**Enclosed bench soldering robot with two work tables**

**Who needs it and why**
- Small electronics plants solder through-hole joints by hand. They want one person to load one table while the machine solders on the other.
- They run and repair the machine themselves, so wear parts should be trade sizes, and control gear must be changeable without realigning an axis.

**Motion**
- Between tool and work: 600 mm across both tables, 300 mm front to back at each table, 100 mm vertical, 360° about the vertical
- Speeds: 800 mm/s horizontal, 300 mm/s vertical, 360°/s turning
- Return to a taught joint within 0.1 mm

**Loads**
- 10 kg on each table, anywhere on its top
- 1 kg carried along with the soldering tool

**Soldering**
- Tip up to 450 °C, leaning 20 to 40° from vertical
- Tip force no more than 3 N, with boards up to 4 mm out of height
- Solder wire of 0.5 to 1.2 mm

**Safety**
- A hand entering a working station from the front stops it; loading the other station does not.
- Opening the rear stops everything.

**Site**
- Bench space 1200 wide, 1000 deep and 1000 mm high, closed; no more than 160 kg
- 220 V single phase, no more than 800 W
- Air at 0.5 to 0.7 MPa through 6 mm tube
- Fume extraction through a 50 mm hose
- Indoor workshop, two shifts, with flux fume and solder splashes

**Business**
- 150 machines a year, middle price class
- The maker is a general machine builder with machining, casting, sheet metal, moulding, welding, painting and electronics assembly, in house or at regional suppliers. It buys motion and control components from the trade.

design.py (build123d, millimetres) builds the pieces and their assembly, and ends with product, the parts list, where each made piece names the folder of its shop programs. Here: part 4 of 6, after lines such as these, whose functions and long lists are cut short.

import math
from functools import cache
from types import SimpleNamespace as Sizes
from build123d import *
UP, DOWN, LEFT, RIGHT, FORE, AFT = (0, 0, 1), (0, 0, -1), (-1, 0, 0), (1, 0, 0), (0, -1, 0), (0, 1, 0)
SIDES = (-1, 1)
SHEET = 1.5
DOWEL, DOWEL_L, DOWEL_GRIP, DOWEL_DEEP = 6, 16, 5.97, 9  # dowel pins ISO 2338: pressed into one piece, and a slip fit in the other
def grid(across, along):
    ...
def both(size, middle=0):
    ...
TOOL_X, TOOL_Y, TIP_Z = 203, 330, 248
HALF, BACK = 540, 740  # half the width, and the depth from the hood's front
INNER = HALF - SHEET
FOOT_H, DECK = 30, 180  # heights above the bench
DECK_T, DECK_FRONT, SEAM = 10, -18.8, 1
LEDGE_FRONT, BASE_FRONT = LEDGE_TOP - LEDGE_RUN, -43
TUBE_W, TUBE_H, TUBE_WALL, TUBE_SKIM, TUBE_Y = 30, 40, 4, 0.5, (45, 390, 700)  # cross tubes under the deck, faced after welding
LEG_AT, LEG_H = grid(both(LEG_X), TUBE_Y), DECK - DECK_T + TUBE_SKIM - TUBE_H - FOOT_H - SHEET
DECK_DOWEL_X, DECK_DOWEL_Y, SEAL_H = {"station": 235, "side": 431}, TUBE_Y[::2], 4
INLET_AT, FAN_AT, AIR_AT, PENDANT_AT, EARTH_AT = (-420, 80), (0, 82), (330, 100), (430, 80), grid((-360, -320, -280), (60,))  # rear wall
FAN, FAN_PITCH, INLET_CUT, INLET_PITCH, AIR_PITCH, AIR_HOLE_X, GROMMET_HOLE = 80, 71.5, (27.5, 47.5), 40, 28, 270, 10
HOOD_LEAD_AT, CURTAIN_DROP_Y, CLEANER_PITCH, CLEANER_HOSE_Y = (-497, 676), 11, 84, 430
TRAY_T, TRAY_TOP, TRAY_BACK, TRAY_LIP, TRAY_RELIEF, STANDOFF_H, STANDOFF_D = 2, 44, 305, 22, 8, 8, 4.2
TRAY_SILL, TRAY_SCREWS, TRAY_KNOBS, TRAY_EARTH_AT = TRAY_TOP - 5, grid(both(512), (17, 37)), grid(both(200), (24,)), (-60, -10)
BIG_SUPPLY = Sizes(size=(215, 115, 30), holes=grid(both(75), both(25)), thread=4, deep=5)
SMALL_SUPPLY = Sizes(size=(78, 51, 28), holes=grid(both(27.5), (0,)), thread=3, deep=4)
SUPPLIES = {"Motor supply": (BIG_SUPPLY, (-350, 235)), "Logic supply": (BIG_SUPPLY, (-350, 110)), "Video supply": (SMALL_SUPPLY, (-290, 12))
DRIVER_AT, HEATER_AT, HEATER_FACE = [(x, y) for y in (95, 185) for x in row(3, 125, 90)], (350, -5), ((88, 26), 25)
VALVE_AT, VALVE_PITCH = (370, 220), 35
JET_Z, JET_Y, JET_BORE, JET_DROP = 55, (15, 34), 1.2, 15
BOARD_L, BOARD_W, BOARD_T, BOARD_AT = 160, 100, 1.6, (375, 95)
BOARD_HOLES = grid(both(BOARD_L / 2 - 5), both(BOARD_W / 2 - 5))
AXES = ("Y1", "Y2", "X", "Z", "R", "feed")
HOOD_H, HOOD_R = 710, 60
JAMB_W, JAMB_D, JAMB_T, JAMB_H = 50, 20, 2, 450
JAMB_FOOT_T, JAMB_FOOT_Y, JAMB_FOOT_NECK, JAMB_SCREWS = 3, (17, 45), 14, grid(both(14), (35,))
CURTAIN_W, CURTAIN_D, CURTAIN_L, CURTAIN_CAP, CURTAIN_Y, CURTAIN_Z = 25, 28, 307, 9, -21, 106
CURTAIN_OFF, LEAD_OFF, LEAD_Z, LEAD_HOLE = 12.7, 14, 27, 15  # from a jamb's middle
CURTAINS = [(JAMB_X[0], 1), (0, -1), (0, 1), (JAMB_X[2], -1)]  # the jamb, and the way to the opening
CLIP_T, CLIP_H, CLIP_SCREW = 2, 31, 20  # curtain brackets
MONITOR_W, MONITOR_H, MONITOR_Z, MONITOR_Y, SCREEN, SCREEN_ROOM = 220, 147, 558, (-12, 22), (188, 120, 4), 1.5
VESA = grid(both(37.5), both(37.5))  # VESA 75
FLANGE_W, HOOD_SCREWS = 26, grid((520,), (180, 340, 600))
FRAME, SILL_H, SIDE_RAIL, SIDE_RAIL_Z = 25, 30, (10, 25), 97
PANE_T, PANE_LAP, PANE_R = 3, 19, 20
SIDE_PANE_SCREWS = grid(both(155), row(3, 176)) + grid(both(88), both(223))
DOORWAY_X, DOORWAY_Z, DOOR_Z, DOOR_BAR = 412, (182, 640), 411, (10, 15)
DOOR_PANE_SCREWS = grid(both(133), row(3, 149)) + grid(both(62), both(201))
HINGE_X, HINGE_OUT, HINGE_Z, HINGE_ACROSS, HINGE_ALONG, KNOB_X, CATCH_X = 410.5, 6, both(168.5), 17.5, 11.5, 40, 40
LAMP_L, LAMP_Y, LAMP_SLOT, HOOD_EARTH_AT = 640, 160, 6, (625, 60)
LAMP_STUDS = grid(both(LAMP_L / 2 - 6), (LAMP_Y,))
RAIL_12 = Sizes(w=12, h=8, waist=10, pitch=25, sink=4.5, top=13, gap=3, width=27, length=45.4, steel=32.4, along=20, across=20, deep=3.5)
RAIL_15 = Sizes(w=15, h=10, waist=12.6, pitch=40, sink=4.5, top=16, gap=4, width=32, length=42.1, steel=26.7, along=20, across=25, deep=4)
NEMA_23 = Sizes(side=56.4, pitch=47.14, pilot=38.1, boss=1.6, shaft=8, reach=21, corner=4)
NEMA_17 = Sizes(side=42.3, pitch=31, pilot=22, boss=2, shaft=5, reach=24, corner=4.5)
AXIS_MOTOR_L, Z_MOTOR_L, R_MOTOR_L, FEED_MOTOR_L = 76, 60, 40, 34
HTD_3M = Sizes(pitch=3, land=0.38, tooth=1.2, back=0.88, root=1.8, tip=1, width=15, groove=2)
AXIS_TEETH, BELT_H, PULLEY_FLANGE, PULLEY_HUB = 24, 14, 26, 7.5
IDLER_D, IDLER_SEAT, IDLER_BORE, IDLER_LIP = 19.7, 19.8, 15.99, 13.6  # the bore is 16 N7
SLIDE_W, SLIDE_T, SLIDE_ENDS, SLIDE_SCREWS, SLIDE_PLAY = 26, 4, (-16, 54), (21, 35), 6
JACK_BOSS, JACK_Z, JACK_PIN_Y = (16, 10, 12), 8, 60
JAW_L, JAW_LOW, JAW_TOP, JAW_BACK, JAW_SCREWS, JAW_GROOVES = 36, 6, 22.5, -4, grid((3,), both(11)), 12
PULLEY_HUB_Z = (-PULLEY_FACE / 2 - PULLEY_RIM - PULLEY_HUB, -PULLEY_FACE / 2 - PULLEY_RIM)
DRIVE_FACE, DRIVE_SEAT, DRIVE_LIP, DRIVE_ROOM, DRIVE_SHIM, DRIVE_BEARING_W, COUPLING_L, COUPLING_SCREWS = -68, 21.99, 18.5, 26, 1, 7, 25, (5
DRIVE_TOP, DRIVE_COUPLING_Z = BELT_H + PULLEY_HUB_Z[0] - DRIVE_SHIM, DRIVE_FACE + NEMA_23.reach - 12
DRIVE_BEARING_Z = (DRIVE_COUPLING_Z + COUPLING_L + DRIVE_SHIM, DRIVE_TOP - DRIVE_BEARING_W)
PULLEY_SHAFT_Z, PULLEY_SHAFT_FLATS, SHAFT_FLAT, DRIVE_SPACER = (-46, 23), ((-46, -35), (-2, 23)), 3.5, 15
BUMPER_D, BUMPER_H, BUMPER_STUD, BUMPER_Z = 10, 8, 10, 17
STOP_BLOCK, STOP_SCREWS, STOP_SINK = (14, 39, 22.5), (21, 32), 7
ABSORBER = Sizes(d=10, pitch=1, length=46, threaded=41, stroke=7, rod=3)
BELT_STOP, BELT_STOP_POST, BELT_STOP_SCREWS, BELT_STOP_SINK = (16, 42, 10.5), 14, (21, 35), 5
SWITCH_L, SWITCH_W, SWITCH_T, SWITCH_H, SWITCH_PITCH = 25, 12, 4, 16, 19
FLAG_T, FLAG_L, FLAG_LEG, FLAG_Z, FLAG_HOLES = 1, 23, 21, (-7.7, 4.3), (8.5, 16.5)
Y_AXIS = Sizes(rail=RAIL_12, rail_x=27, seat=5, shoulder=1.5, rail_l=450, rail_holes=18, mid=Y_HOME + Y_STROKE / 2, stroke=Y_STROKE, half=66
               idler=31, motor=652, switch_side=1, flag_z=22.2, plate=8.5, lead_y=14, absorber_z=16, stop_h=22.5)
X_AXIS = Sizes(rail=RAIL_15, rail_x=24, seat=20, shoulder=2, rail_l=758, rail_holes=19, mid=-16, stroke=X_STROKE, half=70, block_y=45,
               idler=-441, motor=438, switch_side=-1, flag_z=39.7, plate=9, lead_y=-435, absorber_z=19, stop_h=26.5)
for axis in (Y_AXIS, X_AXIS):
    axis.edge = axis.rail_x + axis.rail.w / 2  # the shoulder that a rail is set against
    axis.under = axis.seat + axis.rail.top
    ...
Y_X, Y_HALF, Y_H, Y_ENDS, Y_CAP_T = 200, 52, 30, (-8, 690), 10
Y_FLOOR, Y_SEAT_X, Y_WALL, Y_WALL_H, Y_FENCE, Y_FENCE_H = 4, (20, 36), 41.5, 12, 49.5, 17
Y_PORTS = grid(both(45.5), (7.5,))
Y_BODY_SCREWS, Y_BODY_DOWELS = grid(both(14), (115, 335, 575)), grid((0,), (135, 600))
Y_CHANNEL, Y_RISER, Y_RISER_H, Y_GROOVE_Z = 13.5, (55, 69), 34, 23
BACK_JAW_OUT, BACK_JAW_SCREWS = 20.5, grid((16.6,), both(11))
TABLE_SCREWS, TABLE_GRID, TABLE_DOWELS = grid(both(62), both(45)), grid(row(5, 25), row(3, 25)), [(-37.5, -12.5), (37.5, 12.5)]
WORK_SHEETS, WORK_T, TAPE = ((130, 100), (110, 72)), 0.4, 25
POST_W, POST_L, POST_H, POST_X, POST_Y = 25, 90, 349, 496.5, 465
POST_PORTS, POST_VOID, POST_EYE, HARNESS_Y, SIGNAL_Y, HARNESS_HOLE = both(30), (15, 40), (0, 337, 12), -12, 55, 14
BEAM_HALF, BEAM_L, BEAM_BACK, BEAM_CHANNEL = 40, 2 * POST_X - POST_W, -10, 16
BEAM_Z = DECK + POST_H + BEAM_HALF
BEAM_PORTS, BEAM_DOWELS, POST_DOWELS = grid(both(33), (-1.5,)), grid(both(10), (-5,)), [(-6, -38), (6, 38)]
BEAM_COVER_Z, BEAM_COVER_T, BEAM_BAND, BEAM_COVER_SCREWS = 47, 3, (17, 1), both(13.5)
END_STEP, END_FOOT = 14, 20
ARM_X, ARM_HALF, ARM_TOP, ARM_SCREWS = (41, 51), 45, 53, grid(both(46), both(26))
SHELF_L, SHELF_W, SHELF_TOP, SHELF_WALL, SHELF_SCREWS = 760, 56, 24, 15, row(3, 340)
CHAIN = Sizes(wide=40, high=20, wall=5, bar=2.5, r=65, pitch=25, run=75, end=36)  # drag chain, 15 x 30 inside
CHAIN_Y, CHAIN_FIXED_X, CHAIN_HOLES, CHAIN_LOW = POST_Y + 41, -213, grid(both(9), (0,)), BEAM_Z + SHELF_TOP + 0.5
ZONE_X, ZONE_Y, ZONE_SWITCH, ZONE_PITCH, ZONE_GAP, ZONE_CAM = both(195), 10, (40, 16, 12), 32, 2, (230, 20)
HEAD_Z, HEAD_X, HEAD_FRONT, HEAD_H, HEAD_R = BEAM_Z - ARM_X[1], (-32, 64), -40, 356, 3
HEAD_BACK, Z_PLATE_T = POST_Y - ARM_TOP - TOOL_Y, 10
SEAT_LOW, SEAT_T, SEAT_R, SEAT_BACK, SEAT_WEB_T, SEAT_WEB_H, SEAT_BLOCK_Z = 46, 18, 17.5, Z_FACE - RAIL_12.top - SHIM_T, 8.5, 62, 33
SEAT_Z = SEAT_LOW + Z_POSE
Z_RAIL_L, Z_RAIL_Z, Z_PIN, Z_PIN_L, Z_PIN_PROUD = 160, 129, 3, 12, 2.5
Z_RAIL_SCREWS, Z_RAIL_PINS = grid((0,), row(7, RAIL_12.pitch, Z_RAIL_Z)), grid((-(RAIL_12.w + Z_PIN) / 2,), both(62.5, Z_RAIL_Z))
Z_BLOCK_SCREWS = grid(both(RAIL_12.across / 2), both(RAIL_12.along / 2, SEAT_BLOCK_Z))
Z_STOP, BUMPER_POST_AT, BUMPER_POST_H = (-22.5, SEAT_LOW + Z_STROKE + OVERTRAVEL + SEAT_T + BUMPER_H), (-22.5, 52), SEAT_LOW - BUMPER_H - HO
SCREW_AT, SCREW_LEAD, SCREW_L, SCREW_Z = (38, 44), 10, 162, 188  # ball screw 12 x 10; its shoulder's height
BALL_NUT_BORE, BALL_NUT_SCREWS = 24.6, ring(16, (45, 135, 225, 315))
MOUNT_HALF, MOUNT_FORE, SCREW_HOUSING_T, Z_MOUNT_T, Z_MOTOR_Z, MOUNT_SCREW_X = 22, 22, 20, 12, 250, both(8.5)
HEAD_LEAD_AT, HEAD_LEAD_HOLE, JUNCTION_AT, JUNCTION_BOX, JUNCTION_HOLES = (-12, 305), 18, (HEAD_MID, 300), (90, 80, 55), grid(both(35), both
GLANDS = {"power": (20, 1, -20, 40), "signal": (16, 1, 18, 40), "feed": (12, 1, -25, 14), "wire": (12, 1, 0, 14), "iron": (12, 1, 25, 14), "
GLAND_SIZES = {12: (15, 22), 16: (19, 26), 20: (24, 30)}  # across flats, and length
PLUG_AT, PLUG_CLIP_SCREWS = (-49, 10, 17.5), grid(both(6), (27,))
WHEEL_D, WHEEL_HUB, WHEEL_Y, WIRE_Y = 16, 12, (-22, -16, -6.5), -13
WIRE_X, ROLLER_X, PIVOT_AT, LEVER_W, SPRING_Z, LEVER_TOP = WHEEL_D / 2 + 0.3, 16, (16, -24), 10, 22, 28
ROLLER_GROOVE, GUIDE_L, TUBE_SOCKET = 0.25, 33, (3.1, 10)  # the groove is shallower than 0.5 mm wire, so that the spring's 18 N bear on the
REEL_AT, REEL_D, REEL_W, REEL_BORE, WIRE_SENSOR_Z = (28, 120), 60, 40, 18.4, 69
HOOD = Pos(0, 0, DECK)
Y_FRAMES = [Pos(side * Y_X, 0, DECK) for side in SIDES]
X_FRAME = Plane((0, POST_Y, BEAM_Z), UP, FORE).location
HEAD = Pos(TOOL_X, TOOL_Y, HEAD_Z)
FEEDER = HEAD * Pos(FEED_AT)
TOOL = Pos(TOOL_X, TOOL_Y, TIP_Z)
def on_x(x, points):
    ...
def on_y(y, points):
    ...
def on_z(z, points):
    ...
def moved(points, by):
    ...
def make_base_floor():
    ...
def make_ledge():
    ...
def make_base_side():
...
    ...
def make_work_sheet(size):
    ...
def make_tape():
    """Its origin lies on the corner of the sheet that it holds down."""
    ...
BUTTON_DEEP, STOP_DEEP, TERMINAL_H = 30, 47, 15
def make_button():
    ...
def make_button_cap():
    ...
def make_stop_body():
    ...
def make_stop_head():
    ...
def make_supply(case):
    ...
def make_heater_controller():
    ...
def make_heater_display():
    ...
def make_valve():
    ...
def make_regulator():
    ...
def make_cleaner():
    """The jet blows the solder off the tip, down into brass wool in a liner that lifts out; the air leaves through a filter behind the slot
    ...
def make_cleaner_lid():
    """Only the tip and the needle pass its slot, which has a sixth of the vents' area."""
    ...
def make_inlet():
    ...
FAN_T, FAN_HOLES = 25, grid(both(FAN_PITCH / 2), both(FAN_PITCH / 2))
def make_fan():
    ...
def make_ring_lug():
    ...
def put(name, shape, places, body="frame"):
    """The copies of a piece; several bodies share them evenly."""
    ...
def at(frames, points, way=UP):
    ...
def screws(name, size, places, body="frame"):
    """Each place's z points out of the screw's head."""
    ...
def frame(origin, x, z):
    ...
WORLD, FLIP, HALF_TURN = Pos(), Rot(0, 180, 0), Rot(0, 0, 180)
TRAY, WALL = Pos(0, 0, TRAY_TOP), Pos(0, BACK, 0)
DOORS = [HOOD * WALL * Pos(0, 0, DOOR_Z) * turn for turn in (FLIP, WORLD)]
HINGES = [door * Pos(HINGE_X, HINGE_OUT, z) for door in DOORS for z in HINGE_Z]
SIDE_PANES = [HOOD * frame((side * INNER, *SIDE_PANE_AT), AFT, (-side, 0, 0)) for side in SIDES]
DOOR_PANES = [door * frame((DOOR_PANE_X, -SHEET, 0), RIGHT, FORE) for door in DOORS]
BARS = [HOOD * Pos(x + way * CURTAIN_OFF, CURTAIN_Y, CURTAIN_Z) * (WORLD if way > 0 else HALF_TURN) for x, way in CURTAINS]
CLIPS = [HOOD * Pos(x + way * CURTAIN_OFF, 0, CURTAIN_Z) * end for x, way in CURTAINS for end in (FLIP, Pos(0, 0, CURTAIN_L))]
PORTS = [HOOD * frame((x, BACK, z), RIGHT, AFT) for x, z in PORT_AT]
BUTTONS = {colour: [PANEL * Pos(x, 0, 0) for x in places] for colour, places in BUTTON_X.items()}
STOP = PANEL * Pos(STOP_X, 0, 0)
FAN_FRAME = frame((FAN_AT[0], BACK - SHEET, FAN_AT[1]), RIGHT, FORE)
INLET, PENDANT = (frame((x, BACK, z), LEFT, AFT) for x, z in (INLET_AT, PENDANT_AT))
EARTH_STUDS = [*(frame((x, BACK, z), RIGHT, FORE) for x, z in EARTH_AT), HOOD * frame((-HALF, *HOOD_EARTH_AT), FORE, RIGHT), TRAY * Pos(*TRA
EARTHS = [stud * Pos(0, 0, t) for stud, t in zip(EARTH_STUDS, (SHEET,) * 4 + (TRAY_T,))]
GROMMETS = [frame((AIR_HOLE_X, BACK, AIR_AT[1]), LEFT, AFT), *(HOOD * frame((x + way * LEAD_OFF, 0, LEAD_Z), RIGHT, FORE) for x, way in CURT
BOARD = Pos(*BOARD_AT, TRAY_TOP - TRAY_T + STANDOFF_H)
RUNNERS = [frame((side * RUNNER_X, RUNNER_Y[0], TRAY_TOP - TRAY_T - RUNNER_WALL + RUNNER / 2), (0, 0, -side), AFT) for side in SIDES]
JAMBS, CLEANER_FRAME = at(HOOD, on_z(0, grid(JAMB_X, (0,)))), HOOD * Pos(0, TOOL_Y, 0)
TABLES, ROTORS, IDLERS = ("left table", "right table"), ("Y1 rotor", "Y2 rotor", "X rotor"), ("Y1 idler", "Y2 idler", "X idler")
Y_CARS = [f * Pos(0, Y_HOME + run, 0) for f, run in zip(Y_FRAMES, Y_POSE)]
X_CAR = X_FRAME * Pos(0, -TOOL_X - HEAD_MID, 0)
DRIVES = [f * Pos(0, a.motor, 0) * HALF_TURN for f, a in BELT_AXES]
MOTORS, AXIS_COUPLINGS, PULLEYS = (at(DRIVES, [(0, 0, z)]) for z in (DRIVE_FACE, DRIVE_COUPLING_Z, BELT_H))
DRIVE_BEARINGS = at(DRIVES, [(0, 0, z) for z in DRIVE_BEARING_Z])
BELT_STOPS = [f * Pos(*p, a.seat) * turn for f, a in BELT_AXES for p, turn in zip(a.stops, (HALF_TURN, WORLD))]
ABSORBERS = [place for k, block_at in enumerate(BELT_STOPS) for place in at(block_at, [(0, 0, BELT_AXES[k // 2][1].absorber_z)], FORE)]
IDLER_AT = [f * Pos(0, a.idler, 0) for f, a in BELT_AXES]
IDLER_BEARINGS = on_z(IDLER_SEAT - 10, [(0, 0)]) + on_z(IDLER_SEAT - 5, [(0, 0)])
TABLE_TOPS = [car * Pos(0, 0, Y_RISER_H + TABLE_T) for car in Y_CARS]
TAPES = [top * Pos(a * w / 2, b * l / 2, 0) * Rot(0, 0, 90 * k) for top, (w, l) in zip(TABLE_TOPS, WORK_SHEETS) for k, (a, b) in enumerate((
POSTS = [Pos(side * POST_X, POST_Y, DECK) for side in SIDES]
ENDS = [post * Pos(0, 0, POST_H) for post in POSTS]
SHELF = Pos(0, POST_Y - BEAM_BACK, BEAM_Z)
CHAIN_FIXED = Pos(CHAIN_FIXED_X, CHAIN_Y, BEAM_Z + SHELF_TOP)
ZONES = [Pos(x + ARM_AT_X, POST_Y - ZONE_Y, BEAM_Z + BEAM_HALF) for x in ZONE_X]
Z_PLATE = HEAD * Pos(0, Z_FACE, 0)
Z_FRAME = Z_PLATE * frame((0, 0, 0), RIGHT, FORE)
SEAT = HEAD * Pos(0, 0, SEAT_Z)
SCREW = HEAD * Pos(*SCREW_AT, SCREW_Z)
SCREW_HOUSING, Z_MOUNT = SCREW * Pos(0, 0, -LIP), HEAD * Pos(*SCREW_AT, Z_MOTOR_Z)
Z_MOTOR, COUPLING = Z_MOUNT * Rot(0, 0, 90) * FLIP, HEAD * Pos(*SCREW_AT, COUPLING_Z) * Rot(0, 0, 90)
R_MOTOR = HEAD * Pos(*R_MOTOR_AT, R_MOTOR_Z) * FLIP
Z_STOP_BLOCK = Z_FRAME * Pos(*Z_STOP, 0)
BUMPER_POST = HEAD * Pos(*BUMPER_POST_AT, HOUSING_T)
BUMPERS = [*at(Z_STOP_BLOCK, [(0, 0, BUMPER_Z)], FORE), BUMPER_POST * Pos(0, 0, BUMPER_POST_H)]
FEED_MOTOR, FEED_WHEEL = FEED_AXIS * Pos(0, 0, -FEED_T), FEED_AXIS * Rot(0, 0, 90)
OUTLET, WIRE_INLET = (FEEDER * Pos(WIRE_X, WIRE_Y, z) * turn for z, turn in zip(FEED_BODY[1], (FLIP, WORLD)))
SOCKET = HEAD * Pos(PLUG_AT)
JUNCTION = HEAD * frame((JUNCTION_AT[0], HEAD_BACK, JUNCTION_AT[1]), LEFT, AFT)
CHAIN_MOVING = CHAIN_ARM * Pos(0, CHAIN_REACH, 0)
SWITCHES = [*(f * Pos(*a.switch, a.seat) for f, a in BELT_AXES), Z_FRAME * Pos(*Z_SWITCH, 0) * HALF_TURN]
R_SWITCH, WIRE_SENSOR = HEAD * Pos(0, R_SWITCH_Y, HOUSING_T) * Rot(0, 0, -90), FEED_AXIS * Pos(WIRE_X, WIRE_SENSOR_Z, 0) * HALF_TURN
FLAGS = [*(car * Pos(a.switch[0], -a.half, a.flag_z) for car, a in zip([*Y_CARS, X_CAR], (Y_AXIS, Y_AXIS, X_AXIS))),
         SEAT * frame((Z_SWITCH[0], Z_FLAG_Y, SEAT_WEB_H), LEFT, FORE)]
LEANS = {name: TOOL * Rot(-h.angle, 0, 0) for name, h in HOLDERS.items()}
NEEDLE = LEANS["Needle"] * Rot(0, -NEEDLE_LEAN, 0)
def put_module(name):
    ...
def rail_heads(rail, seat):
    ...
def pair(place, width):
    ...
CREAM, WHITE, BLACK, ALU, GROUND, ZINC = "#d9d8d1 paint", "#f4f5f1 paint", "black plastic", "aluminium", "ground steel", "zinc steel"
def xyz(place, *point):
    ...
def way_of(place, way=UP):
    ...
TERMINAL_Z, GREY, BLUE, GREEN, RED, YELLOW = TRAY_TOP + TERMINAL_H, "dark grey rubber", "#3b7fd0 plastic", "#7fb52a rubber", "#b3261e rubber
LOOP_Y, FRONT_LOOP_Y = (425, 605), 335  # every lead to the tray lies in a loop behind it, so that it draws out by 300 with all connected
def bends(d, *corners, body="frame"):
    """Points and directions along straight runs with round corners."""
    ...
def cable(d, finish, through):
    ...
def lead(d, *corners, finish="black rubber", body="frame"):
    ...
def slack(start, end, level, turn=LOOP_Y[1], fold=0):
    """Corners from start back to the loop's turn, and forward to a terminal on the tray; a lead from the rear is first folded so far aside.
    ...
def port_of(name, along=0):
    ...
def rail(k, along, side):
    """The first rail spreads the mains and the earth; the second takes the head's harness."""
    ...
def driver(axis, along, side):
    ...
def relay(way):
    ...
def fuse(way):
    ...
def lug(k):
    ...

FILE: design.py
def base_cables():
    """From the rear wall and from the ledge."""
    (ix, iz), inlet_y = INLET_AT, BACK - 24
    cables = [lead(6, *slack((ix, inlet_y, iz), rail(0, -52, 1), 98, fold=45)),
              lead(2.5, (ix + 8, inlet_y, iz - 14), (ix + 8, 695, iz - 14), (ix + 8, 695, 112), (*lug(0)[:2], 112), lug(0), finish=GREEN),
              lead(2.5, lug(2), *slack((*lug(2)[:2], 106), rail(0, 38, 1), 106, fold=25), finish=GREEN),
              lead(3, *slack(xyz(PENDANT, 0, 0, -10), port_of("pendant"), 90, fold=25)), lead(2.5, *slack(xyz(FAN_FRAME, 37, 20, FAN_T), fuse("fan"), 101, fold=-25))]
    for k, place in enumerate(BUTTONS["Green"] + BUTTONS["Red"]):
        cables.append(lead(3, xyz(place, 0, 0, -BUTTON_DEEP), *slack(xyz(place, 0, 0, -BUTTON_DEEP - 24), port_of("panel", 5 * k - 12.5), 94, FRONT_LOOP_Y + 4 * k)))
    reset = BUTTONS["Red"][1] * Pos(4, 0, -BUTTON_DEEP)
    return cables + [lead(3, xyz(reset), *slack(xyz(reset, 0, 0, -30), relay("reset"), 90, FRONT_LOOP_Y + 28), finish=YELLOW),
                     lead(4, xyz(STOP, 0, 0, -STOP_DEEP), *slack(xyz(STOP, 0, 0, -STOP_DEEP - 18), relay("stop"), 90, FRONT_LOOP_Y), finish=YELLOW)]


def curtain_cables():
    cables = []
    for k, (x, way) in enumerate(CURTAINS):
        bar, hole, z = x + way * CURTAIN_OFF, x + way * LEAD_OFF, DECK + LEAD_Z
        curl = [["frame", [bar, CURTAIN_Y, DECK + CURTAIN_Z - PLUG_L], DOWN], ["frame", [bar - 3 * way, CURTAIN_Y - 3, z + 14], DOWN], ["frame", [hole, -1, z], AFT]]
        inside = slack((hole, CURTAIN_DROP_Y, 126), relay(f"curtain {k + 1}"), 90, FRONT_LOOP_Y + 12 + 5 * k)
        cables.append(cable(4, "black rubber", curl + bends(4, (hole, CURTAIN_DROP_Y, z - 16), *inside)))
    return cables


def axis_cables():
    """The X motor's, the X switch's and the zone switches' leads run down the right post."""
    cables, hole_y, over, rear = [], POST_Y + HARNESS_Y, BEAM_Z + BEAM_HALF + 28, POST_Y - BEAM_BACK
    for k, axis in enumerate(AXES[:2]):
        socket, drop = xyz(MOTORS[k], *motor_socket(NEMA_23, AXIS_MOTOR_L)), xyz(Y_FRAMES[k], Y_AXIS.switch[0], Y_AXIS.lead_y, Y_AXIS.seat + 2)
        cables += [lead(5, *slack(socket, driver(axis, 0, 1), 104, fold=40)),
                   lead(2.5, xyz(SWITCHES[k], 0, -SWITCH_L / 2, 2), drop, *slack((*drop[:2], 120), port_of(f"{axis} home"), 88, FRONT_LOOP_Y - 4 - 4 * k))]

    def down_the_post(dx, dy, high, end, level):
        return [(POST_X + dx, hole_y + dy, over + high), *slack((POST_X + dx, hole_y + dy, 122), end, level, LOOP_Y[1] + dy)]

    (sx, sy, sz), (x, y, z) = xyz(MOTORS[2], *motor_socket(NEMA_23, AXIS_MOTOR_L)), xyz(X_FRAME, X_AXIS.switch[0], X_AXIS.lead_y, X_AXIS.seat + 2)
    rise, top = POST_X - 32, BEAM_Z + BEAM_HALF + 2
    cables += [lead(5, (sx, sy, sz), (sx + 40, sy, sz), (sx + 150, rear + 17, sz - 9), (rise, rear + 17, sz - 9), (rise, rear + 4.5, sz + 16), (rise, rear + 4.5, over + 6),
                    *down_the_post(0, 3.5, 6, driver("X", 0, 1), 100)),
               lead(2.5, xyz(SWITCHES[2], 0, -SWITCH_L / 2, 2), (x, y, z), (x, rear + 10, z), (x, rear + 3, z + 35), (x, rear + 3, over), *down_the_post(0, -4.5, 0, port_of("X home"), 104))]
    for side, way, place in zip(SIDES, ("left zone", "right zone"), ZONES):
        zx, zy, _ = xyz(place, 0, ZONE_SWITCH[1] / 2, 0)
        lane, rise = zy + 11 - 2 * side, POST_X - 36 + 4 * side
        cables.append(lead(2.5, (zx, zy, top), (zx, lane, top), (rise, lane, top), (rise, lane, over - 6), *down_the_post(4 * side, -1.5, -6, relay(way), 96), finish=YELLOW))
    return cables


def gland(name, out=0):
    """The mouth of one of the junction box's glands, or a point so far before it."""
    d, side, y, z = GLANDS[name]
    return tuple(xyz(JUNCTION, side * (JUNCTION_BOX[0] / 2 + GLAND_SIZES[d][1] + out), y, z))


def harness_cables():
    """The power trunk rises in the left post, and the signal trunk behind it; both run through the drag chain and into the junction box."""
    c, arm_x = CHAIN, xyz(CHAIN_MOVING)[0]
    bend, low = arm_x + c.end / 2 + c.run, CHAIN_LOW + c.high / 2
    cables = [cable(c.wall, BLACK, [["frame", [CHAIN_FIXED_X + c.end / 2, y, low], RIGHT], ["head", [bend, y, low], RIGHT]]) for y in both((c.wide - c.wall) / 2, CHAIN_Y)]
    for t in (Sizes(name="power", d=11, along=-20, hole=HARNESS_Y, over=85, lane=-8.5, out=44), Sizes(name="signal", d=8, along=-45, hole=SIGNAL_Y, over=70, lane=9, out=72)):
        hole_y, y, over, before = POST_Y + t.hole, CHAIN_Y + t.lane, BEAM_Z + t.over, gland(t.name, t.out)
        loop = slack((-POST_X, hole_y, 116), rail(1, t.along, 1), 100, LOOP_Y[1] - t.d)
        fixed = bends(t.d, *loop[::-1], (-POST_X, hole_y, over), (-POST_X + 70, y, over), (-SHELF_L / 2 + 40, y, low), (CHAIN_FIXED_X, y, low))
        moving = bends(t.d, (bend, y, low + 2 * c.r), (before[0], y, low + 2 * c.r), before, gland(t.name), body="head")
        cables.append(cable(t.d, "black rubber", [*fixed, ["head", [bend, y, low], RIGHT], ["head", [bend + c.r, y, low + c.r], UP], *moving]))
    return cables


def head_cables():
    def inside(d, *corners, finish="black rubber"):
        return lead(d, *(xyz(HEAD, *c) for c in corners), finish=finish, body="head")

    def free(body, frame, point, way):
        return [body, xyz(frame, *point), way_of(frame, way)]

    def local(place, *point):
        return tuple(xyz(HEAD.inverse() * place, *point))

    def outside(name, x):
        """From a gland along x."""
        mouth = local(Pos(gland(name)))
        return [mouth, (x, *mouth[1:])]

    def out(dx, dz, y):
        """From the junction box's back, through the Z plate."""
        return [(hx + dx, HEAD_BACK + 3, hz + dz), (hx + dx, y, hz + dz)]

    (hx, hz), sy, top = HEAD_LEAD_AT, SCREW_AT[1], Z_MOTOR_Z + Z_MOTOR_L
    z_socket, r_socket = local(Z_MOTOR, *motor_socket(NEMA_17, Z_MOTOR_L)), local(R_MOTOR, 0, NEMA_17.side / 2 + 2.5, 4 - R_MOTOR_L)
    feed_socket = local(FEED_MOTOR, *motor_socket(NEMA_17, FEED_MOTOR_L))
    z_switch, r_switch, sensor = (local(place, 0, -SWITCH_L / 2, 2) for place in (SWITCHES[3], R_SWITCH, WIRE_SENSOR))
    feed, wire, plug, camera = outside("feed", feed_socket[0]), outside("wire", -128), outside("iron", -70), outside("microscope", 100)
    px, py, pz = PLUG_AT
    iron, scope = LEANS["Iron"], LEANS["Microscope"]
    return [inside(4, *out(4, z_socket[2] - hz, sy), z_socket),
            inside(3, *out(2, 3, sy), (hx + 2, sy, top + 19), (SCREW_AT[0] - 23, sy, top + 19)),
            inside(3, *out(-2, 5, sy + 4), (hx - 2, sy, top + 32), (SCREW_AT[0] - 19, sy, top + 32)),
            inside(4, *out(-4, 0, r_socket[1]), (r_socket[0], r_socket[1], hz), r_socket),
            inside(2.5, *out(0, -5.5, 55), (hx, 55, 275), (z_switch[0], z_switch[1], 250), z_switch),
            inside(2.5, *out(-4, -4.5, 50), (HEAD_X[0] + 5, r_switch[1], hz - 4.5), (HEAD_X[0] + 5, *r_switch[1:]), r_switch),
            inside(4, *feed, (*feed_socket[:2], feed[1][2]), feed_socket),
            inside(2.5, *wire, (*wire[1][:2], sensor[2] + 9), (wire[1][0], sensor[1], sensor[2] + 9), (*sensor[:2], sensor[2] + 9), sensor),
            inside(4.5, *plug, (plug[1][0], 55, plug[1][2]), (plug[1][0], 55, 270), (px + 2, 55, 230), (px + 2, 55, 102), (px, py, 95), (px, py, pz + SOCKET_TOP + BOOT_L)),
            # The two leads and the tube to the tool hang in bows, with slack for half a turn each way at the lowest Z.
            cable(4.5, "black rubber", [free("head", SOCKET, (0, 0, -PLUG_L - BOOT_L), DOWN), free("head", SOCKET, (1, 22, -82), (0.1, 1, -0.3)), free("head", HEAD, (-26, 160, -84), (0.8, 0.2, -0.6)),
                                        free("iron", iron, (0, 0, IRON_L + 12), DOWN), free("iron", iron, (0, 0, IRON_L), DOWN)]),
            cable(4, "black rubber", bends(4, *(xyz(HEAD, *c) for c in (*camera, (camera[1][0], 55, camera[1][2]), (90, 55, 95))), body="head")
                  + [free("head", HEAD, (71, 55, 25), (-0.2, 0, -1)), free("head", HEAD, (70, 58, -8), (0, 0.2, -1)), free("head", HEAD, (74, 70, -88), (-0.15, -0.7, -0.7)),
                     free("iron", scope, (8, 0, MICROSCOPE_Z[1] + 22), (-0.8, 0, -0.6)), free("iron", scope, (0, 0, MICROSCOPE_Z[1]), DOWN)]),
            cable(1, "#b9bcc0 paint", bends(1, xyz(FEEDER, WIRE_X, WIRE_Y, REEL_AT[1]), xyz(OUTLET, 0, 0, 14 - TUBE_SOCKET[1]), body="head")),  # solder wire
            cable(3, "#e9e6d8 plastic", [free("head", OUTLET, (0, 0, 14 - TUBE_SOCKET[1]), UP), free("head", OUTLET, (0, 0, 15), UP), free("head", HEAD, (-78, 5, 20), (0.4, -0.2, -1)), free("head", HEAD, (-58, -50, -20), (0.1, -1, -0.9)),
                                         free("head", HEAD, (-71, -100, -88), (-0.2, 0, -1)), free("iron", TOOL, (-52, -28, 138), (1, 0, -0.2)),
                                         *(free("iron", NEEDLE, (0, 0, NEEDLE_Z[2] + z), DOWN) for z in (TUBE_SOCKET[1] + 2, 0))])]  # its PTFE tube, pushed into a socket at each end


def hood_cables():
    """The leads of monitor, lamp and door switches run down behind the left bridge post, and pass the deck with the hood's earth wire."""
    (x, y), roof, wall = HOOD_LEAD_AT, DECK + HOOD_H - 10, -HALF + 18
    screen, lamp = xyz(HOOD, 0, MONITOR_Y[1], MONITOR_Z), (-LAMP_L / 2 + 14, LAMP_Y, roof - 2)
    catch = (BACK - SHEET - DOOR_BAR[1] - 2, DECK + DOORWAY_Z[1] - 16)
    return [lead(5, screen, (0, 70, screen[2]), (0, 70, roof), (wall, 70, roof), (wall, 575, roof), (wall, 575, DECK + 48), (x, y + 3, DECK + 48),
                 *slack((x, y + 3, 60), rail(1, 10, 1), 90, fold=50)),
            lead(4, lamp, (wall + 6, *lamp[1:]), (wall + 6, 565, lamp[2]), (wall + 6, 565, DECK + 26), (x, y - 3, DECK + 26), *slack((x, y - 3, 68), fuse("lamp"), 92, fold=40)),
            lead(3, (CATCH_X - 19, *catch), (19 - CATCH_X, *catch)),
            lead(3, (-CATCH_X - 19, *catch), (-CATCH_X - 40, *catch), (-CATCH_X - 40, 700, catch[1]), (-CATCH_X - 40, 700, roof), (wall + 12, 700, roof), (wall + 12, 555, roof),
                 (wall + 12, 555, DECK + 37), (x + 4.5, y, DECK + 37), *slack((x + 4.5, y, 74), relay("door"), 96, fold=28)),
            lead(2.5, lug(3), (*lug(3)[:2], DECK + 20), (x - 4.5, y, DECK + 20), (x - 4.5, y, 120), (lug(1)[0], y, 120), (*lug(1)[:2], 120), lug(1), finish=GREEN)]


def air_hoses():
    (x, z), (vx, vy), port_z, nozzle_z = AIR_AT, VALVE_AT, TRAY_TOP + 9, DECK + JET_Z
    supplied, blown = slack((AIR_HOLE_X, BACK + 22, z), (vx, vy + 58, port_z), 94, fold=45), slack((0, CLEANER_HOSE_Y, 122), (vx, vy - 52, port_z), 102)
    return [lead(6, (x - 36, BACK + 22, z), *supplied, (vx, vy + 26, port_z), finish=BLUE),
            lead(6, (vx, vy - 26, port_z), *blown[::-1], (0, CLEANER_HOSE_Y, nozzle_z), (0, TOOL_Y + JET_Y[1], nozzle_z), finish=BLUE)]


if __name__ == "__main__":
    # Every set screw and shock absorber, and every screw and plain nut on what moves or shakes, is put in with medium threadlocker.
    assembly = Compound(children=[
        *put("Base floor", make_base_floor(), [WORLD]),  # Base floor
        *put("Base side", make_base_side(), [Pos(-HALF, 0, 0), Pos(INNER, 0, 0)]),  # Base side
        *put("Ledge", make_ledge(), [WORLD]),  # Ledge
        *put("Leg", make_leg(), at(WORLD, on_z(FOOT_H + SHEET, LEG_AT))),  # Leg
        *put("Cross tube", make_cross_tube(), [frame((0, y, DECK - DECK_T - TUBE_H / 2 + TUBE_SKIM), AFT, RIGHT) for y in TUBE_Y]),  # Cross tube
        *put("Runner", make_runner(), RUNNERS),  # Runner
        *put("Deck dowel", make_dowel(DOWEL, DOWEL_L), at(HOOD, on_z(-1 - DOWEL_L, grid(DECK_DOWEL_ROW, DECK_DOWEL_Y)))),  # Deck dowel
        *put("Foot", make_foot(), at(WORLD, on_z(FOOT_H, LEG_AT))),  # Foot
        *put("Foot nut", make_nut(12, 18, 6), at(WORLD, on_z(FOOT_H, LEG_AT), DOWN)),  # Foot nut
        *put("Centre plate", make_centre_plate(), [HOOD]),  # Centre plate
        *put("Left station plate", make_left_station_plate(), Y_FRAMES[:1]),  # Left station plate
        *put("Right station plate", make_right_station_plate(), Y_FRAMES[1:]),  # Right station plate
        *put("Left side plate", make_left_side_plate(), [HOOD]),  # Left side plate
        *put("Right side plate", make_right_side_plate(), [HOOD]),  # Right side plate
        *screws("Deck screw", "ISO10642 M4x16", at(HOOD, on_z(0, grid(DECK_SCREW_ROW, TUBE_Y)))),  # Deck screw
        *put("Seam sealant", make_seam_sealant(), [HOOD]),  # Seam sealant
        *put("Green button", make_button(), BUTTONS["Green"]),  # Green button
        *put("Green cap", make_button_cap(), BUTTONS["Green"]),  # Green cap
        *put("Red button", make_button(), BUTTONS["Red"]),  # Red button
        *put("Red cap", make_button_cap(), BUTTONS["Red"]),  # Red cap
        *put("Panel nut", make_nut(16, 18, 3), at([*BUTTONS["Green"], *BUTTONS["Red"], PENDANT], [(0, 0, -SHEET)], DOWN)),  # Panel nut
        *put("Emergency stop", make_stop_body(), [STOP]),  # Emergency stop
        *put("Stop mushroom", make_stop_head(), [STOP]),  # Stop mushroom
        *put("Stop nut", make_nut(22, 25, 6), at(STOP, [(0, 0, -SHEET)], DOWN)),  # Stop nut
        *put("Mains inlet", make_inlet(), [INLET]),  # Mains inlet
        *screws("Inlet screw", "ISO7380 M3x6", at(INLET, on_z(3, grid(both(INLET_PITCH / 2), (0,))))),  # Inlet screw
        *put("Inlet nut", make_clinch_nut(3), at(INLET, on_z(-SHEET, grid(both(INLET_PITCH / 2), (0,))), DOWN)),  # Inlet nut
        *put("Pendant socket", make_round((19, 0, 2), (16, -10, 8), bore=(12, 2, 8)), [PENDANT]),  # Pendant socket
        *put("Earth stud", make_round((4, 0, 10)), EARTH_STUDS),  # Earth stud
        *put("Earth lug", make_ring_lug(), EARTHS),  # Earth lug
        *put("Toothed washer", make_ring(4.3, 8, 0.5), at(EARTHS, [(0, 0, 0.8)])),  # Toothed washer
        *put("Earth nut", make_nut(4, 7, 3.2), at(EARTHS, [(0, 0, 1.3)])),  # Earth nut
        *put("Grommet", make_round((GROMMET_HOLE + 1.5, -SHEET - 1.5, -SHEET), (GROMMET_HOLE, -SHEET, 0), (14, 0, 1.5), bore=(7, -SHEET - 1.5, 1.5)), GROMMETS),  # Grommet
        *put("Fan", make_fan(), [FAN_FRAME]),  # Fan
        *screws("Fan screw", "ISO7380 M4x30", at(FAN_FRAME, on_z(-SHEET, FAN_HOLES), DOWN)),  # Fan screw
        *put("Fan nut", make_nut(4, 7, 3.2), at(FAN_FRAME, on_z(FAN_T, FAN_HOLES))),  # Fan nut
        *put("Air regulator", make_regulator(), [WALL * Pos(AIR_AT[0], 0, AIR_AT[1])]),  # Air regulator
        *screws("Regulator screw", "ISO7380 M4x8", at(WALL, on_y(-SHEET, grid(both(AIR_PITCH / 2, AIR_AT[0]), AIR_AT[1:])), FORE)),  # Regulator screw
        *put("Tip cleaner", make_cleaner(), [CLEANER_FRAME]),  # Tip cleaner
        *put("Cleaner lid", make_cleaner_lid(), [CLEANER_FRAME]),  # Cleaner lid
        *screws("Cleaner screw", "ISO7380 M4x10", at(HOOD, on_z(3, grid((0,), both(CLEANER_PITCH / 2, TOOL_Y))))),  # Cleaner screw
        *put("Tray", make_tray(), [TRAY]),  # Tray
        *screws("Tray screw", "ISO7380 M4x8", at(TRAY, on_y(BASE_FRONT - TRAY_T, TRAY_SCREWS), FORE)),  # Tray screw
        *put("Tray nut", make_clinch_nut(4), at(TRAY, on_y(BASE_FRONT + SHEET, TRAY_SCREWS), AFT)),  # Tray nut
        *put("Tray knob", make_knob(), at(TRAY, on_y(BASE_FRONT - TRAY_T, TRAY_KNOBS), FORE)),  # Tray knob
        *screws("Tray knob screw", "ISO7380 M5x8", at(TRAY, on_y(BASE_FRONT, TRAY_KNOBS), AFT)),  # Tray knob screw
        *put("Motor supply", make_supply(BIG_SUPPLY), at(TRAY, on_z(0, [SUPPLIES["Motor supply"][1]]))),  # Motor supply
        *put("Logic supply", make_supply(BIG_SUPPLY), at(TRAY, on_z(0, [SUPPLIES["Logic supply"][1]]))),  # Logic supply
        *put("Video supply", make_supply(SMALL_SUPPLY), at(TRAY, on_z(0, [SUPPLIES["Video supply"][1]]))),  # Video supply
        *screws("Supply screw", "ISO7380 M4x6", at(TRAY, on_z(-TRAY_T, SUPPLY_SCREWS[4]), DOWN)),  # Supply screw
        *screws("Video supply screw", "ISO7380 M3x5", at(TRAY, on_z(-TRAY_T, SUPPLY_SCREWS[3]), DOWN)),  # Video supply screw
        *put_module("Stepper driver"),  # Stepper driver
        *put_module("Safety relay"),  # Safety relay
        *put_module("Contactor"),  # Contactor
        *put_module("Motor fuse block"),  # Motor fuse block
        *put_module("Logic fuse block"),  # Logic fuse block
        *put_module("Terminal rail"),  # Terminal rail
        *put("Heater controller", make_heater_controller(), [TRAY * Pos(*HEATER_AT, 0)]),  # Heater controller
        *put("Heater display", make_heater_display(), [TRAY * Pos(*HEATER_AT, 0)]),  # Heater display
        *screws("Module screw", "ISO7380 M3x6", at(TRAY, on_z(3, MODULE_SCREWS))),  # Module screw
        *put("Air valve", make_valve(), [TRAY * Pos(*VALVE_AT, 0)]),  # Air valve
        *screws("Valve screw", "ISO7380 M3x20", at(TRAY, on_z(18, VALVE_SCREWS))),  # Valve screw
        *put("Board standoff", make_ring(3, STANDOFF_D, STANDOFF_H), at(BOARD, on_z(-STANDOFF_H, BOARD_HOLES))),  # Board standoff
        *put("Controller board", make_controller_board(), [BOARD]),  # Controller board
        *screws("Board screw", "ISO7380 M3x6", at(BOARD, on_z(BOARD_T, BOARD_HOLES))),  # Board screw

        *put("Hood front", make_hood_front(), [HOOD]),  # Hood front
        *put("Left hood side", make_left_hood_side(), [HOOD * Pos(-HALF, 0, 0)]),  # Left hood side
        *put("Right hood side", make_right_hood_side(), [HOOD * Pos(HALF, 0, 0)]),  # Right hood side
        *put("Hood back", make_hood_back(), [HOOD * WALL]),  # Hood back
        *put("Front jamb", make_front_jamb(), at(JAMBS, [(0, SHEET, 0)])),  # Front jamb
        *put("Jamb foot", make_jamb_foot(), JAMBS),  # Jamb foot
        *screws("Jamb screw", "ISO7380 M5x10", at(JAMBS, on_z(JAMB_FOOT_T, JAMB_SCREWS))),  # Jamb screw
        *put("Header rail", make_header_rail(), [HOOD * frame((0, SHEET + FRAME / 2, JAMB_H + FRAME / 2), AFT, RIGHT)]),  # Header rail
        *put("Corner post", make_corner_post(), at(HOOD, on_z((HOOD_H + SHEET) / 2, grid(both(INNER - FRAME / 2), (BACK - SHEET - FRAME / 2,))))),  # Corner post
        *put("Rear sill", make_rear_sill(), [HOOD * frame((0, BACK - SHEET - FRAME / 2, SILL_H / 2), AFT, RIGHT)]),  # Rear sill
        *put("Side rail", make_side_rail(), [HOOD * frame((x, (BACK - FRAME) / 2, SIDE_RAIL_Z), RIGHT, FORE) for x in both(INNER - SIDE_RAIL[0] / 2)]),  # Side rail
        *put("Door rail", make_door_rail(), [HOOD * frame((0, BACK - SHEET - DOOR_BAR[1] / 2, z + side * DOOR_BAR[0] / 2), (0, side, 0), RIGHT) for z, side in zip(DOORWAY_Z, SIDES)]),  # Door rail
        *put("Door jamb", make_door_jamb(), at(HOOD, on_z(DOOR_Z, grid(both(DOORWAY_X + DOOR_BAR[0] / 2), (BACK - SHEET - DOOR_BAR[1] / 2,))))),  # Door jamb
        *put("Monitor bracket", make_monitor_bracket(), [HOOD * Pos(0, 0, MONITOR_Z)]),  # Monitor bracket
        *screws("Hood screw", "ISO7380 M5x10", at(HOOD, [(side * x, y, SHEET) for side in SIDES for x, y in HOOD_SCREWS])),  # Hood screw
        *put("Side window", make_side_window(), SIDE_PANES),  # Side window
        *put("Side window stud", make_round((3, 0, 10)), at(SIDE_PANES, on_z(-SHEET, SIDE_PANE_SCREWS))),  # Side window stud
        *put("Side window nut", make_lock_nut(3, 5.5, 2.4, 4), at(SIDE_PANES, on_z(PANE_T, SIDE_PANE_SCREWS))),  # Side window nut
        *put("Port cap", make_port_cap(), PORTS[:1]),  # Port cap
        *put("Hose flange", make_hose_flange(), PORTS[1:]),  # Hose flange
        *put("Hose spigot", make_hose_spigot(), at(PORTS[1:], [(0, 0, SHEET)])),  # Hose spigot
        *screws("Port screw", "ISO7380 M3x5", at(HOOD, on_y(BACK + SHEET, CAP_SCREWS), AFT)),  # Port screw
        *put("Port nut", make_clinch_nut(3), at(HOOD, on_y(BACK - SHEET, CAP_SCREWS), FORE)),  # Port nut
        *put("Door", make_door(), DOORS, ("left door", "right door")),  # Door
        *put("Door window", make_door_window(), DOOR_PANES, ("left door", "right door")),  # Door window
        *put("Door window stud", make_round((3, 0, 10)), at(DOOR_PANES, on_z(-SHEET, DOOR_PANE_SCREWS)), ("left door", "right door")),  # Door window stud
        *put("Door window nut", make_lock_nut(3, 5.5, 2.4, 4), at(DOOR_PANES, on_z(PANE_T, DOOR_PANE_SCREWS)), ("left door", "right door")),  # Door window nut
        *put("Door knob", make_knob(), at(DOORS, [(KNOB_X, 0, 0)], AFT), ("left door", "right door")),  # Door knob
        *screws("Knob screw", "ISO7380 M5x8", at(DOORS, [(KNOB_X, -SHEET, 0)], FORE), ("left door", "right door")),  # Knob screw
        *put("Wall leaf", make_hinge_leaf(1), HINGES),  # Wall leaf
        *put("Door leaf", make_hinge_leaf(-1), HINGES, ("left door", "right door")),  # Door leaf
        *screws("Wall leaf screw", "ISO7380 M5x8", at(HINGES, moved(leaf_holes(1), (0, -SHEET, 0)), FORE)),  # Wall leaf screw
        *screws("Door leaf screw", "ISO7380 M5x8", at(HINGES, moved(leaf_holes(-1), (0, -SHEET, 0)), FORE), ("left door", "right door")),  # Door leaf screw
        *put("Door catch", make_catch(), at(HOOD, on_z(DOORWAY_Z[1] + DOOR_BAR[0] / 2, grid(both(CATCH_X), (BACK - SHEET - DOOR_BAR[1],))))),  # Door catch
        *screws("Catch screw", "ISO7380 M3x8", at(HOOD, on_y(BACK - SHEET - DOOR_BAR[1] - 4, grid(CATCH_SCREW_X, (DOORWAY_Z[1] + DOOR_BAR[0] / 2,))), FORE)),  # Catch screw
        *put("Monitor", make_monitor(), [HOOD * Pos(0, 0, MONITOR_Z)]),  # Monitor
        *put("Screen", make_screen(), [HOOD * Pos(0, 0, MONITOR_Z)]),  # Screen
        *screws("Monitor screw", "ISO7380 M4x8", at(HOOD * Pos(0, 0, MONITOR_Z), on_y(MONITOR_Y[1] + SHEET, VESA), AFT)),  # Monitor screw

        *put("Work lamp", make_lamp(), [HOOD * Pos(0, LAMP_Y, HOOD_H - SHEET)]),  # Work lamp
        *put("Lamp stud", make_round((3, 0, 10)), at(HOOD, on_z(HOOD_H, LAMP_STUDS), DOWN)),  # Lamp stud
        *put("Lamp nut", make_lock_nut(3, 5.5, 2.4, 4), at(HOOD, on_z(HOOD_H - SHEET - 3, LAMP_STUDS), DOWN)),  # Lamp nut
        *put("Curtain bar", make_curtain_bar(), BARS),  # Curtain bar
        *put("Curtain optics", make_curtain_caps(), BARS),  # Curtain optics
        *put("Curtain bracket", make_curtain_bracket(), CLIPS),  # Curtain bracket
        *screws("Curtain end screw", "ISO7380 M3x8", at(CLIPS, on_z(CLIP_T, CLIP_CAP_SCREWS))),  # Curtain end screw
        *screws("Curtain screw", "ISO7380 M4x8", at(CLIPS, [(0, -CLIP_T, CLIP_SCREW)], FORE)),  # Curtain screw
        *put("Curtain nut", make_clinch_nut(4), at(CLIPS, [(0, SHEET + JAMB_T, CLIP_SCREW)], AFT)),  # Curtain nut
        *put("Curtain plug", make_plug(), BARS),  # Curtain plug

        *put("Axis motor", make_motor(NEMA_23, AXIS_MOTOR_L), MOTORS),  # Axis motor
        *put("Axis motor shaft", make_motor_shaft(NEMA_23), MOTORS, ROTORS),  # Axis motor shaft
        *screws("Axis motor screw", "ISO4762 M4x70", at(MOTORS, moved(motor_holes(NEMA_23), (0, 0, -5)), DOWN)),  # Axis motor screw
        *put("Drive housing", make_drive_housing(), DRIVES),  # Drive housing
        *put("Drive outer ring", make_outer_ring("608"), DRIVE_BEARINGS),  # Drive outer ring
        *put("Drive inner ring", make_inner_ring("608"), DRIVE_BEARINGS, ROTORS),  # Drive inner ring
        *put("Pulley shaft", make_pulley_shaft(), DRIVES, ROTORS),  # Pulley shaft
        *put("Drive shim", make_ring(8, 12, DRIVE_SHIM), at(DRIVES, [(0, 0, DRIVE_BEARING_Z[0] - DRIVE_SHIM), (0, 0, DRIVE_TOP)]), ROTORS),  # Drive shim
        *put("Drive spacer", make_ring(8.1, 12, DRIVE_SPACER), at(DRIVES, [(0, 0, DRIVE_BEARING_Z[0] + DRIVE_BEARING_W)]), ROTORS),  # Drive spacer
        *put("Axis coupling", make_coupling(NEMA_23.shaft), AXIS_COUPLINGS, ROTORS),  # Axis coupling
        *screws("Axis coupling screw", "ISO4026 M4x6", at(AXIS_COUPLINGS, [(0, SHAFT_FLAT + 6, z) for z in COUPLING_SCREWS], AFT), ROTORS),  # Axis coupling screw
        *put("Axis pulley", make_pulley(HTD_3M, AXIS_TEETH, 180 / AXIS_TEETH, NEMA_23.shaft, PULLEY_FLANGE, 16, PULLEY_HUB_Z, 4), PULLEYS, ROTORS),  # Axis pulley
        *screws("Axis pulley screw", "ISO4026 M4x4", at(PULLEYS, [(0, 7.5, sum(PULLEY_HUB_Z) / 2)], AFT), ROTORS),  # Axis pulley screw
        *put("Idler slide", make_idler_slide(), IDLER_AT),  # Idler slide
        *screws("Slide screw", "ISO7380 M4x12", at(IDLER_AT, on_z(SLIDE_T, grid((0,), SLIDE_SCREWS)))),  # Slide screw
        *put("Jack pin", make_dowel(DOWEL, 20), at(IDLER_AT, [(0, JACK_PIN_Y, JACK_BOSS[2] - 20)])),  # Jack pin
        *screws("Jack screw", "ISO4026 M4x16", at(IDLER_AT, [(0, JACK_PIN_Y - DOWEL / 2 - 16, JACK_Z)], FORE)),  # Jack screw
        *put("Idler axle", make_idler_axle(), IDLER_AT),  # Idler axle
        *screws("Axle screw", "ISO10642 M4x10", at(IDLER_AT, [(0, 0, 0)], DOWN)),  # Axle screw
        *put("Idler inner ring", make_inner_ring("688"), at(IDLER_AT, IDLER_BEARINGS)),  # Idler inner ring
        *put("Idler outer ring", make_outer_ring("688"), at(IDLER_AT, IDLER_BEARINGS), IDLERS),  # Idler outer ring
        *put("Idler", make_idler(), IDLER_AT, IDLERS),  # Idler
        *put("Idler washer", make_ring(4.3, 9, 0.8), at(IDLER_AT, [(0, 0, IDLER_SEAT)])),  # Idler washer
        *screws("Idler screw", "ISO7380 M4x8", at(IDLER_AT, [(0, 0, IDLER_SEAT + 0.8)])),  # Idler screw
        *put("Belt jaw", make_belt_jaw(), [*Y_CARS, X_CAR], (*TABLES, "head")),  # Belt jaw
        *put("Home switch", make_slotted_switch(), SWITCHES, ("frame",) * 3 + ("head",)),  # Home switch
        *put("R switch", make_r_switch(), [R_SWITCH], "head"),  # R switch
        *put("Wire sensor", make_wire_sensor(), [WIRE_SENSOR], "head"),  # Wire sensor
        *screws("Switch screw", "ISO7380 M3x8", at([*SWITCHES, R_SWITCH, WIRE_SENSOR], on_z(SWITCH_T, grid((0,), both(SWITCH_PITCH / 2)))), ("frame", "head")),  # Switch screw
        *put("Home flag", make_home_flag(), FLAGS, (*TABLES, "head", "seat")),  # Home flag
        *screws("Flag screw", "ISO7380 M3x6", at(FLAGS, [(x, -FLAG_T, 0) for x in FLAG_HOLES], FORE), (*TABLES, "head", "seat")),  # Flag screw
        *put("Y stop block", make_y_stop_block(), BELT_STOPS[:4]),  # Y stop block
        *put("X stop block", make_x_stop_block(), BELT_STOPS[4:]),  # X stop block
        *screws("Belt stop screw", "ISO4762 M5x10", at(BELT_STOPS, on_z(BELT_STOP[2] - BELT_STOP_SINK, grid((0,), BELT_STOP_SCREWS)))),  # Belt stop screw
        *put("Shock absorber", make_absorber(), ABSORBERS),  # Shock absorber
        *put("Absorber rod", make_round((ABSORBER.rod, -4, ABSORBER.stroke)), ABSORBERS),  # Absorber rod
        *put("Stop block", make_stop_block(), [Z_STOP_BLOCK], "head"),  # Stop block
        *screws("Stop screw", "ISO4762 M4x20", at(Z_STOP_BLOCK, on_z(STOP_BLOCK[2] - STOP_SINK, grid((0,), STOP_SCREWS))), "head"),  # Stop screw
        *put("Bumper post", make_hex_post(BUMPER_POST_H), [BUMPER_POST], "head"),  # Bumper post
        *put("Bumper", make_round((BUMPER_D, 0, BUMPER_H), (4, -BUMPER_STUD, 0)), BUMPERS, "head"),  # Bumper

        *put("Y body", make_y_body(), Y_FRAMES),  # Y body
        *put("Slide dowel", make_dowel(DOWEL, DOWEL_L), at(Y_FRAMES, on_z(Y_FLOOR - 0.5 - DOWEL_L, Y_BODY_DOWELS))),  # Slide dowel
        *screws("Y body screw", "ISO10642 M4x12", at(Y_FRAMES, on_z(Y_FLOOR, Y_BODY_SCREWS))),  # Y body screw
        *put("Y rail", make_rail(RAIL_12, Y_AXIS.rail_l, Y_AXIS.rail_holes), at(Y_FRAMES, on_z(Y_AXIS.seat, grid(both(Y_AXIS.rail_x), (Y_AXIS.mid,))))),  # Y rail
        *screws("Y rail screw", "ISO4762 M3x8", at(Y_FRAMES, on_z(rail_heads(RAIL_12, Y_AXIS.seat), Y_AXIS.rail_screws))),  # Y rail screw
        *put("Y block", make_block(RAIL_12), at(Y_CARS, on_z(Y_AXIS.seat, Y_AXIS.blocks)), TABLES),  # Y block
        *put("Y belt", make_belt(HTD_3M, (AXIS_TEETH,) * 2, Y_AXIS.motor - Y_AXIS.idler), at(IDLER_AT[:2], [(0, 0, BELT_H - HTD_3M.width / 2)])),  # Y belt
        *put("Y carriage", make_y_carriage(), Y_CARS, TABLES),  # Y carriage
        *screws("Y block screw", "ISO4762 M3x8", at(Y_CARS, on_z(Y_AXIS.over - BLOCK_SINK, Y_AXIS.block_screws)), TABLES),  # Y block screw
        *put("Y back jaw", make_y_back_jaw(), Y_CARS, TABLES),  # Y back jaw
        *screws("Y back jaw screw", "ISO4762 M3x12", at(Y_CARS, on_z(Y_AXIS.over - BLOCK_SINK, BACK_JAW_SCREWS)), TABLES),  # Y back jaw screw
        *screws("Y jaw screw", "ISO10642 M4x12", at(Y_CARS, on_z(Y_AXIS.over, JAW_SCREWS)), TABLES),  # Y jaw screw
        *put("Y end cap", make_y_end_cap(), Y_CAPS := [f * Pos(0, y, 0) * turn for f in Y_FRAMES for y, turn in zip(Y_ENDS, (WORLD, HALF_TURN))]),  # Y end cap
        *screws("Y cap screw", "ISO4762 M4x16", at(Y_CAPS, on_y(4.2, Y_PORTS), FORE)),  # Y cap screw
        *put("Y cover", make_y_cover(), Y_FRAMES),  # Y cover
        *screws("Y cover screw", "ISO10642 M3x8", at(Y_FRAMES, on_z(Y_H, Y_COVER_SCREWS))),  # Y cover screw
        *put("Table", make_table(), at(Y_CARS, [(0, 0, Y_RISER_H)]), TABLES),  # Table
        *screws("Table screw", "ISO10642 M5x20", at(TABLE_TOPS, on_z(0, TABLE_SCREWS)), TABLES),  # Table screw
        *put("Left work sheet", make_work_sheet(WORK_SHEETS[0]), TABLE_TOPS[:1], TABLES[0]),  # Left work sheet
        *put("Right work sheet", make_work_sheet(WORK_SHEETS[1]), TABLE_TOPS[1:], TABLES[1]),  # Right work sheet
        *put("Tape", make_tape(), TAPES, TABLES),  # Tape

        *put("Bridge post", make_bridge_post(), [POSTS[0], POSTS[1] * HALF_TURN]),  # Bridge post
        *put("Post dowel", make_dowel(DOWEL, DOWEL_L), at(POSTS, [p for z in (0, POST_H) for p in on_z(z - DOWEL_L / 2, POST_DOWELS)])),  # Post dowel
        *screws("Post bolt", "ISO4762 M6x25", at(POSTS, on_z(-DECK_T, grid((0,), POST_PORTS)), DOWN)),  # Post bolt
        *put("Beam end block", make_beam_end_block(), ENDS),  # Beam end block
        *screws("Long end bolt", "ISO4762 M6x90", at(ENDS, [(0, POST_PORTS[0], 2 * BEAM_HALF)])),  # Long end bolt
        *screws("Short end bolt", "ISO4762 M6x35", at(ENDS, [(0, POST_PORTS[1], END_FOOT)])),  # Short end bolt
        *put("Beam", make_beam(), [X_FRAME]),  # Beam
        *put("Beam dowel", make_dowel(DOWEL, DOWEL_L), at(X_FRAME, [p for y in both(BEAM_L / 2)[::-1] for p in on_y(y - DOWEL_L / 2, BEAM_DOWELS[:1])], AFT)),  # Beam dowel
        *put("Diamond pin", make_diamond_pin(), [end * frame((-side * POST_W / 2, *END_BEAM_DOWELS[1]), AFT, (-side, 0, 0)) for end, side in zip(ENDS, SIDES)]),  # Diamond pin
        *screws("Beam bolt", "ISO7380 M6x40", [p for end, side in zip(ENDS, SIDES) for p in at(end, on_x(side * POST_W / 2, END_BEAM_SCREWS), (side, 0, 0))]),  # Beam bolt
        *put("X rail", make_rail(RAIL_15, X_AXIS.rail_l, X_AXIS.rail_holes), at(X_FRAME, on_z(X_AXIS.seat, grid(both(X_AXIS.rail_x), (X_AXIS.mid,))))),  # X rail
        *screws("X rail screw", "ISO4762 M3x10", at(X_FRAME, on_z(rail_heads(RAIL_15, X_AXIS.seat), X_AXIS.rail_screws))),  # X rail screw
        *put("X block", make_block(RAIL_15), at(X_CAR, on_z(X_AXIS.seat, X_AXIS.blocks)), "head"),  # X block
        *put("X belt", make_belt(HTD_3M, (AXIS_TEETH,) * 2, X_AXIS.motor - X_AXIS.idler), at(IDLER_AT[2], [(0, 0, BELT_H - HTD_3M.width / 2)])),  # X belt
        *put("X carriage", make_x_carriage(), [X_CAR], "head"),  # X carriage
        *screws("X block screw", "ISO4762 M3x8", at(X_CAR, on_z(X_AXIS.over - X_BLOCK_SINK, X_AXIS.block_screws)), "head"),  # X block screw
        *put("X back jaw", make_x_back_jaw(), [X_CAR], "head"),  # X back jaw
        *screws("X jaw screw", "ISO4762 M4x25", at(X_CAR, on_z(X_AXIS.over - 4.2, JAW_SCREWS)), "head"),  # X jaw screw
        *put("Beam cover", make_beam_cover(), [X_FRAME * Pos(0, 0, BEAM_COVER_Z)]),  # Beam cover
        *screws("Beam cover screw", "ISO7380 M4x10", at(X_FRAME, on_z(BEAM_COVER_Z + BEAM_COVER_T + BEAM_BAND[1], grid(BEAM_COVER_SCREWS, both(POST_X))))),  # Beam cover screw
        *put("Chain shelf", make_chain_shelf(), [SHELF]),  # Chain shelf
        *screws("Shelf screw", "ISO7380 M4x8", at(SHELF, on_y(SHEET, grid(SHELF_SCREWS, (0,))), AFT)),  # Shelf screw
        *put("Chain end", make_chain_end(), [CHAIN_FIXED]),  # Chain end
        *put("Drag chain", make_drag_chain(), [CHAIN_MOVING], "head"),  # Drag chain
        *screws("Chain screw", "ISO7380 M4x8", at([CHAIN_FIXED, CHAIN_MOVING], on_z(CHAIN.bar, CHAIN_HOLES)), ("frame", "head")),  # Chain screw
        *put("Chain nut", make_clinch_nut(4), at([CHAIN_FIXED * Pos(0, 0, -SHEET), CHAIN_MOVING * Pos(0, 0, -CLIP_T)], on_z(0, CHAIN_HOLES), DOWN), ("frame", "head")),  # Chain nut
        *put("Zone switch", make_zone_switch(), ZONES),  # Zone switch
        *screws("Zone screw", "ISO7380 M3x8", at(ZONES, on_z(SWITCH_T, grid(both(ZONE_PITCH / 2), (0,))))),  # Zone screw

        *put("Z plate", make_z_plate(), [Z_PLATE], "head"),  # Z plate
        *screws("Arm screw", "ISO4762 M4x25", at(X_CAR, on_z(X_AXIS.under, ARM_SCREWS), DOWN), "head"),  # Arm screw
        *put("Z rail pin", make_dowel(Z_PIN, Z_PIN_L), at(Z_FRAME, on_z(Z_PIN_PROUD - Z_PIN_L, Z_RAIL_PINS)), "head"),  # Z rail pin
        *put("Z rail", make_rail(RAIL_12, Z_RAIL_L, len(Z_RAIL_SCREWS)), [Z_FRAME * Pos(0, Z_RAIL_Z, 0)], "head"),  # Z rail
        *screws("Z rail screw", "ISO4762 M3x10", at(Z_FRAME, on_z(rail_heads(RAIL_12, 0), Z_RAIL_SCREWS)), "head"),  # Z rail screw
        *put("Z block", make_block(RAIL_12), [Z_FRAME * Pos(0, SEAT_Z + SEAT_BLOCK_Z, 0)], "seat"),  # Z block
        *put("Seat shim", make_seat_shim(), [Z_FRAME * Pos(0, SEAT_Z + SEAT_BLOCK_Z, RAIL_12.top)], "seat"),  # Seat shim
        *put("Lifting seat", make_lifting_seat(), [SEAT], "seat"),  # Lifting seat
        *screws("Z block screw", "ISO4762 M3x12", at(SEAT, on_y(SEAT_BACK - SEAT_WEB_T, Z_BLOCK_SCREWS), FORE), "seat"),  # Z block screw
        *put("Spline housing", make_spline_housing(), [HEAD], "head"),  # Spline housing
        *put("Screw housing", make_screw_housing(), [SCREW_HOUSING], "head"),  # Screw housing
        *screws("Housing screw", "ISO10642 M5x20", at(Z_PLATE, on_y(Z_PLATE_T, [p for p in Z_PLATE_SINKS if p[1] < SCREW_Z + SCREW_HOUSING_T]), AFT), "head"),  # Housing screw
        *put("Z motor mount", make_z_motor_mount(), [Z_MOUNT], "head"),  # Z motor mount
        *screws("Mount screw", "ISO10642 M5x16", at(Z_PLATE, on_y(Z_PLATE_T, [p for p in Z_PLATE_SINKS if p[1] > SCREW_Z + SCREW_HOUSING_T]), AFT), "head"),  # Mount screw
        *put("Ball screw", make_ball_screw(), [SCREW * Rot(0, 0, 90)], "Z rotor"),  # Ball screw
        *put("Ball nut", make_ball_nut(), [SEAT * Pos(*SCREW_AT, 0)], "seat"),  # Ball nut
        *screws("Ball nut screw", "ISO4762 M4x16", at(SEAT, on_z(-10, moved(BALL_NUT_SCREWS, SCREW_AT)), DOWN), "seat"),  # Ball nut screw
        *put("Screw inner ring", make_inner_ring("7000"), pair(SCREW, 8), "Z rotor"),  # Screw inner ring
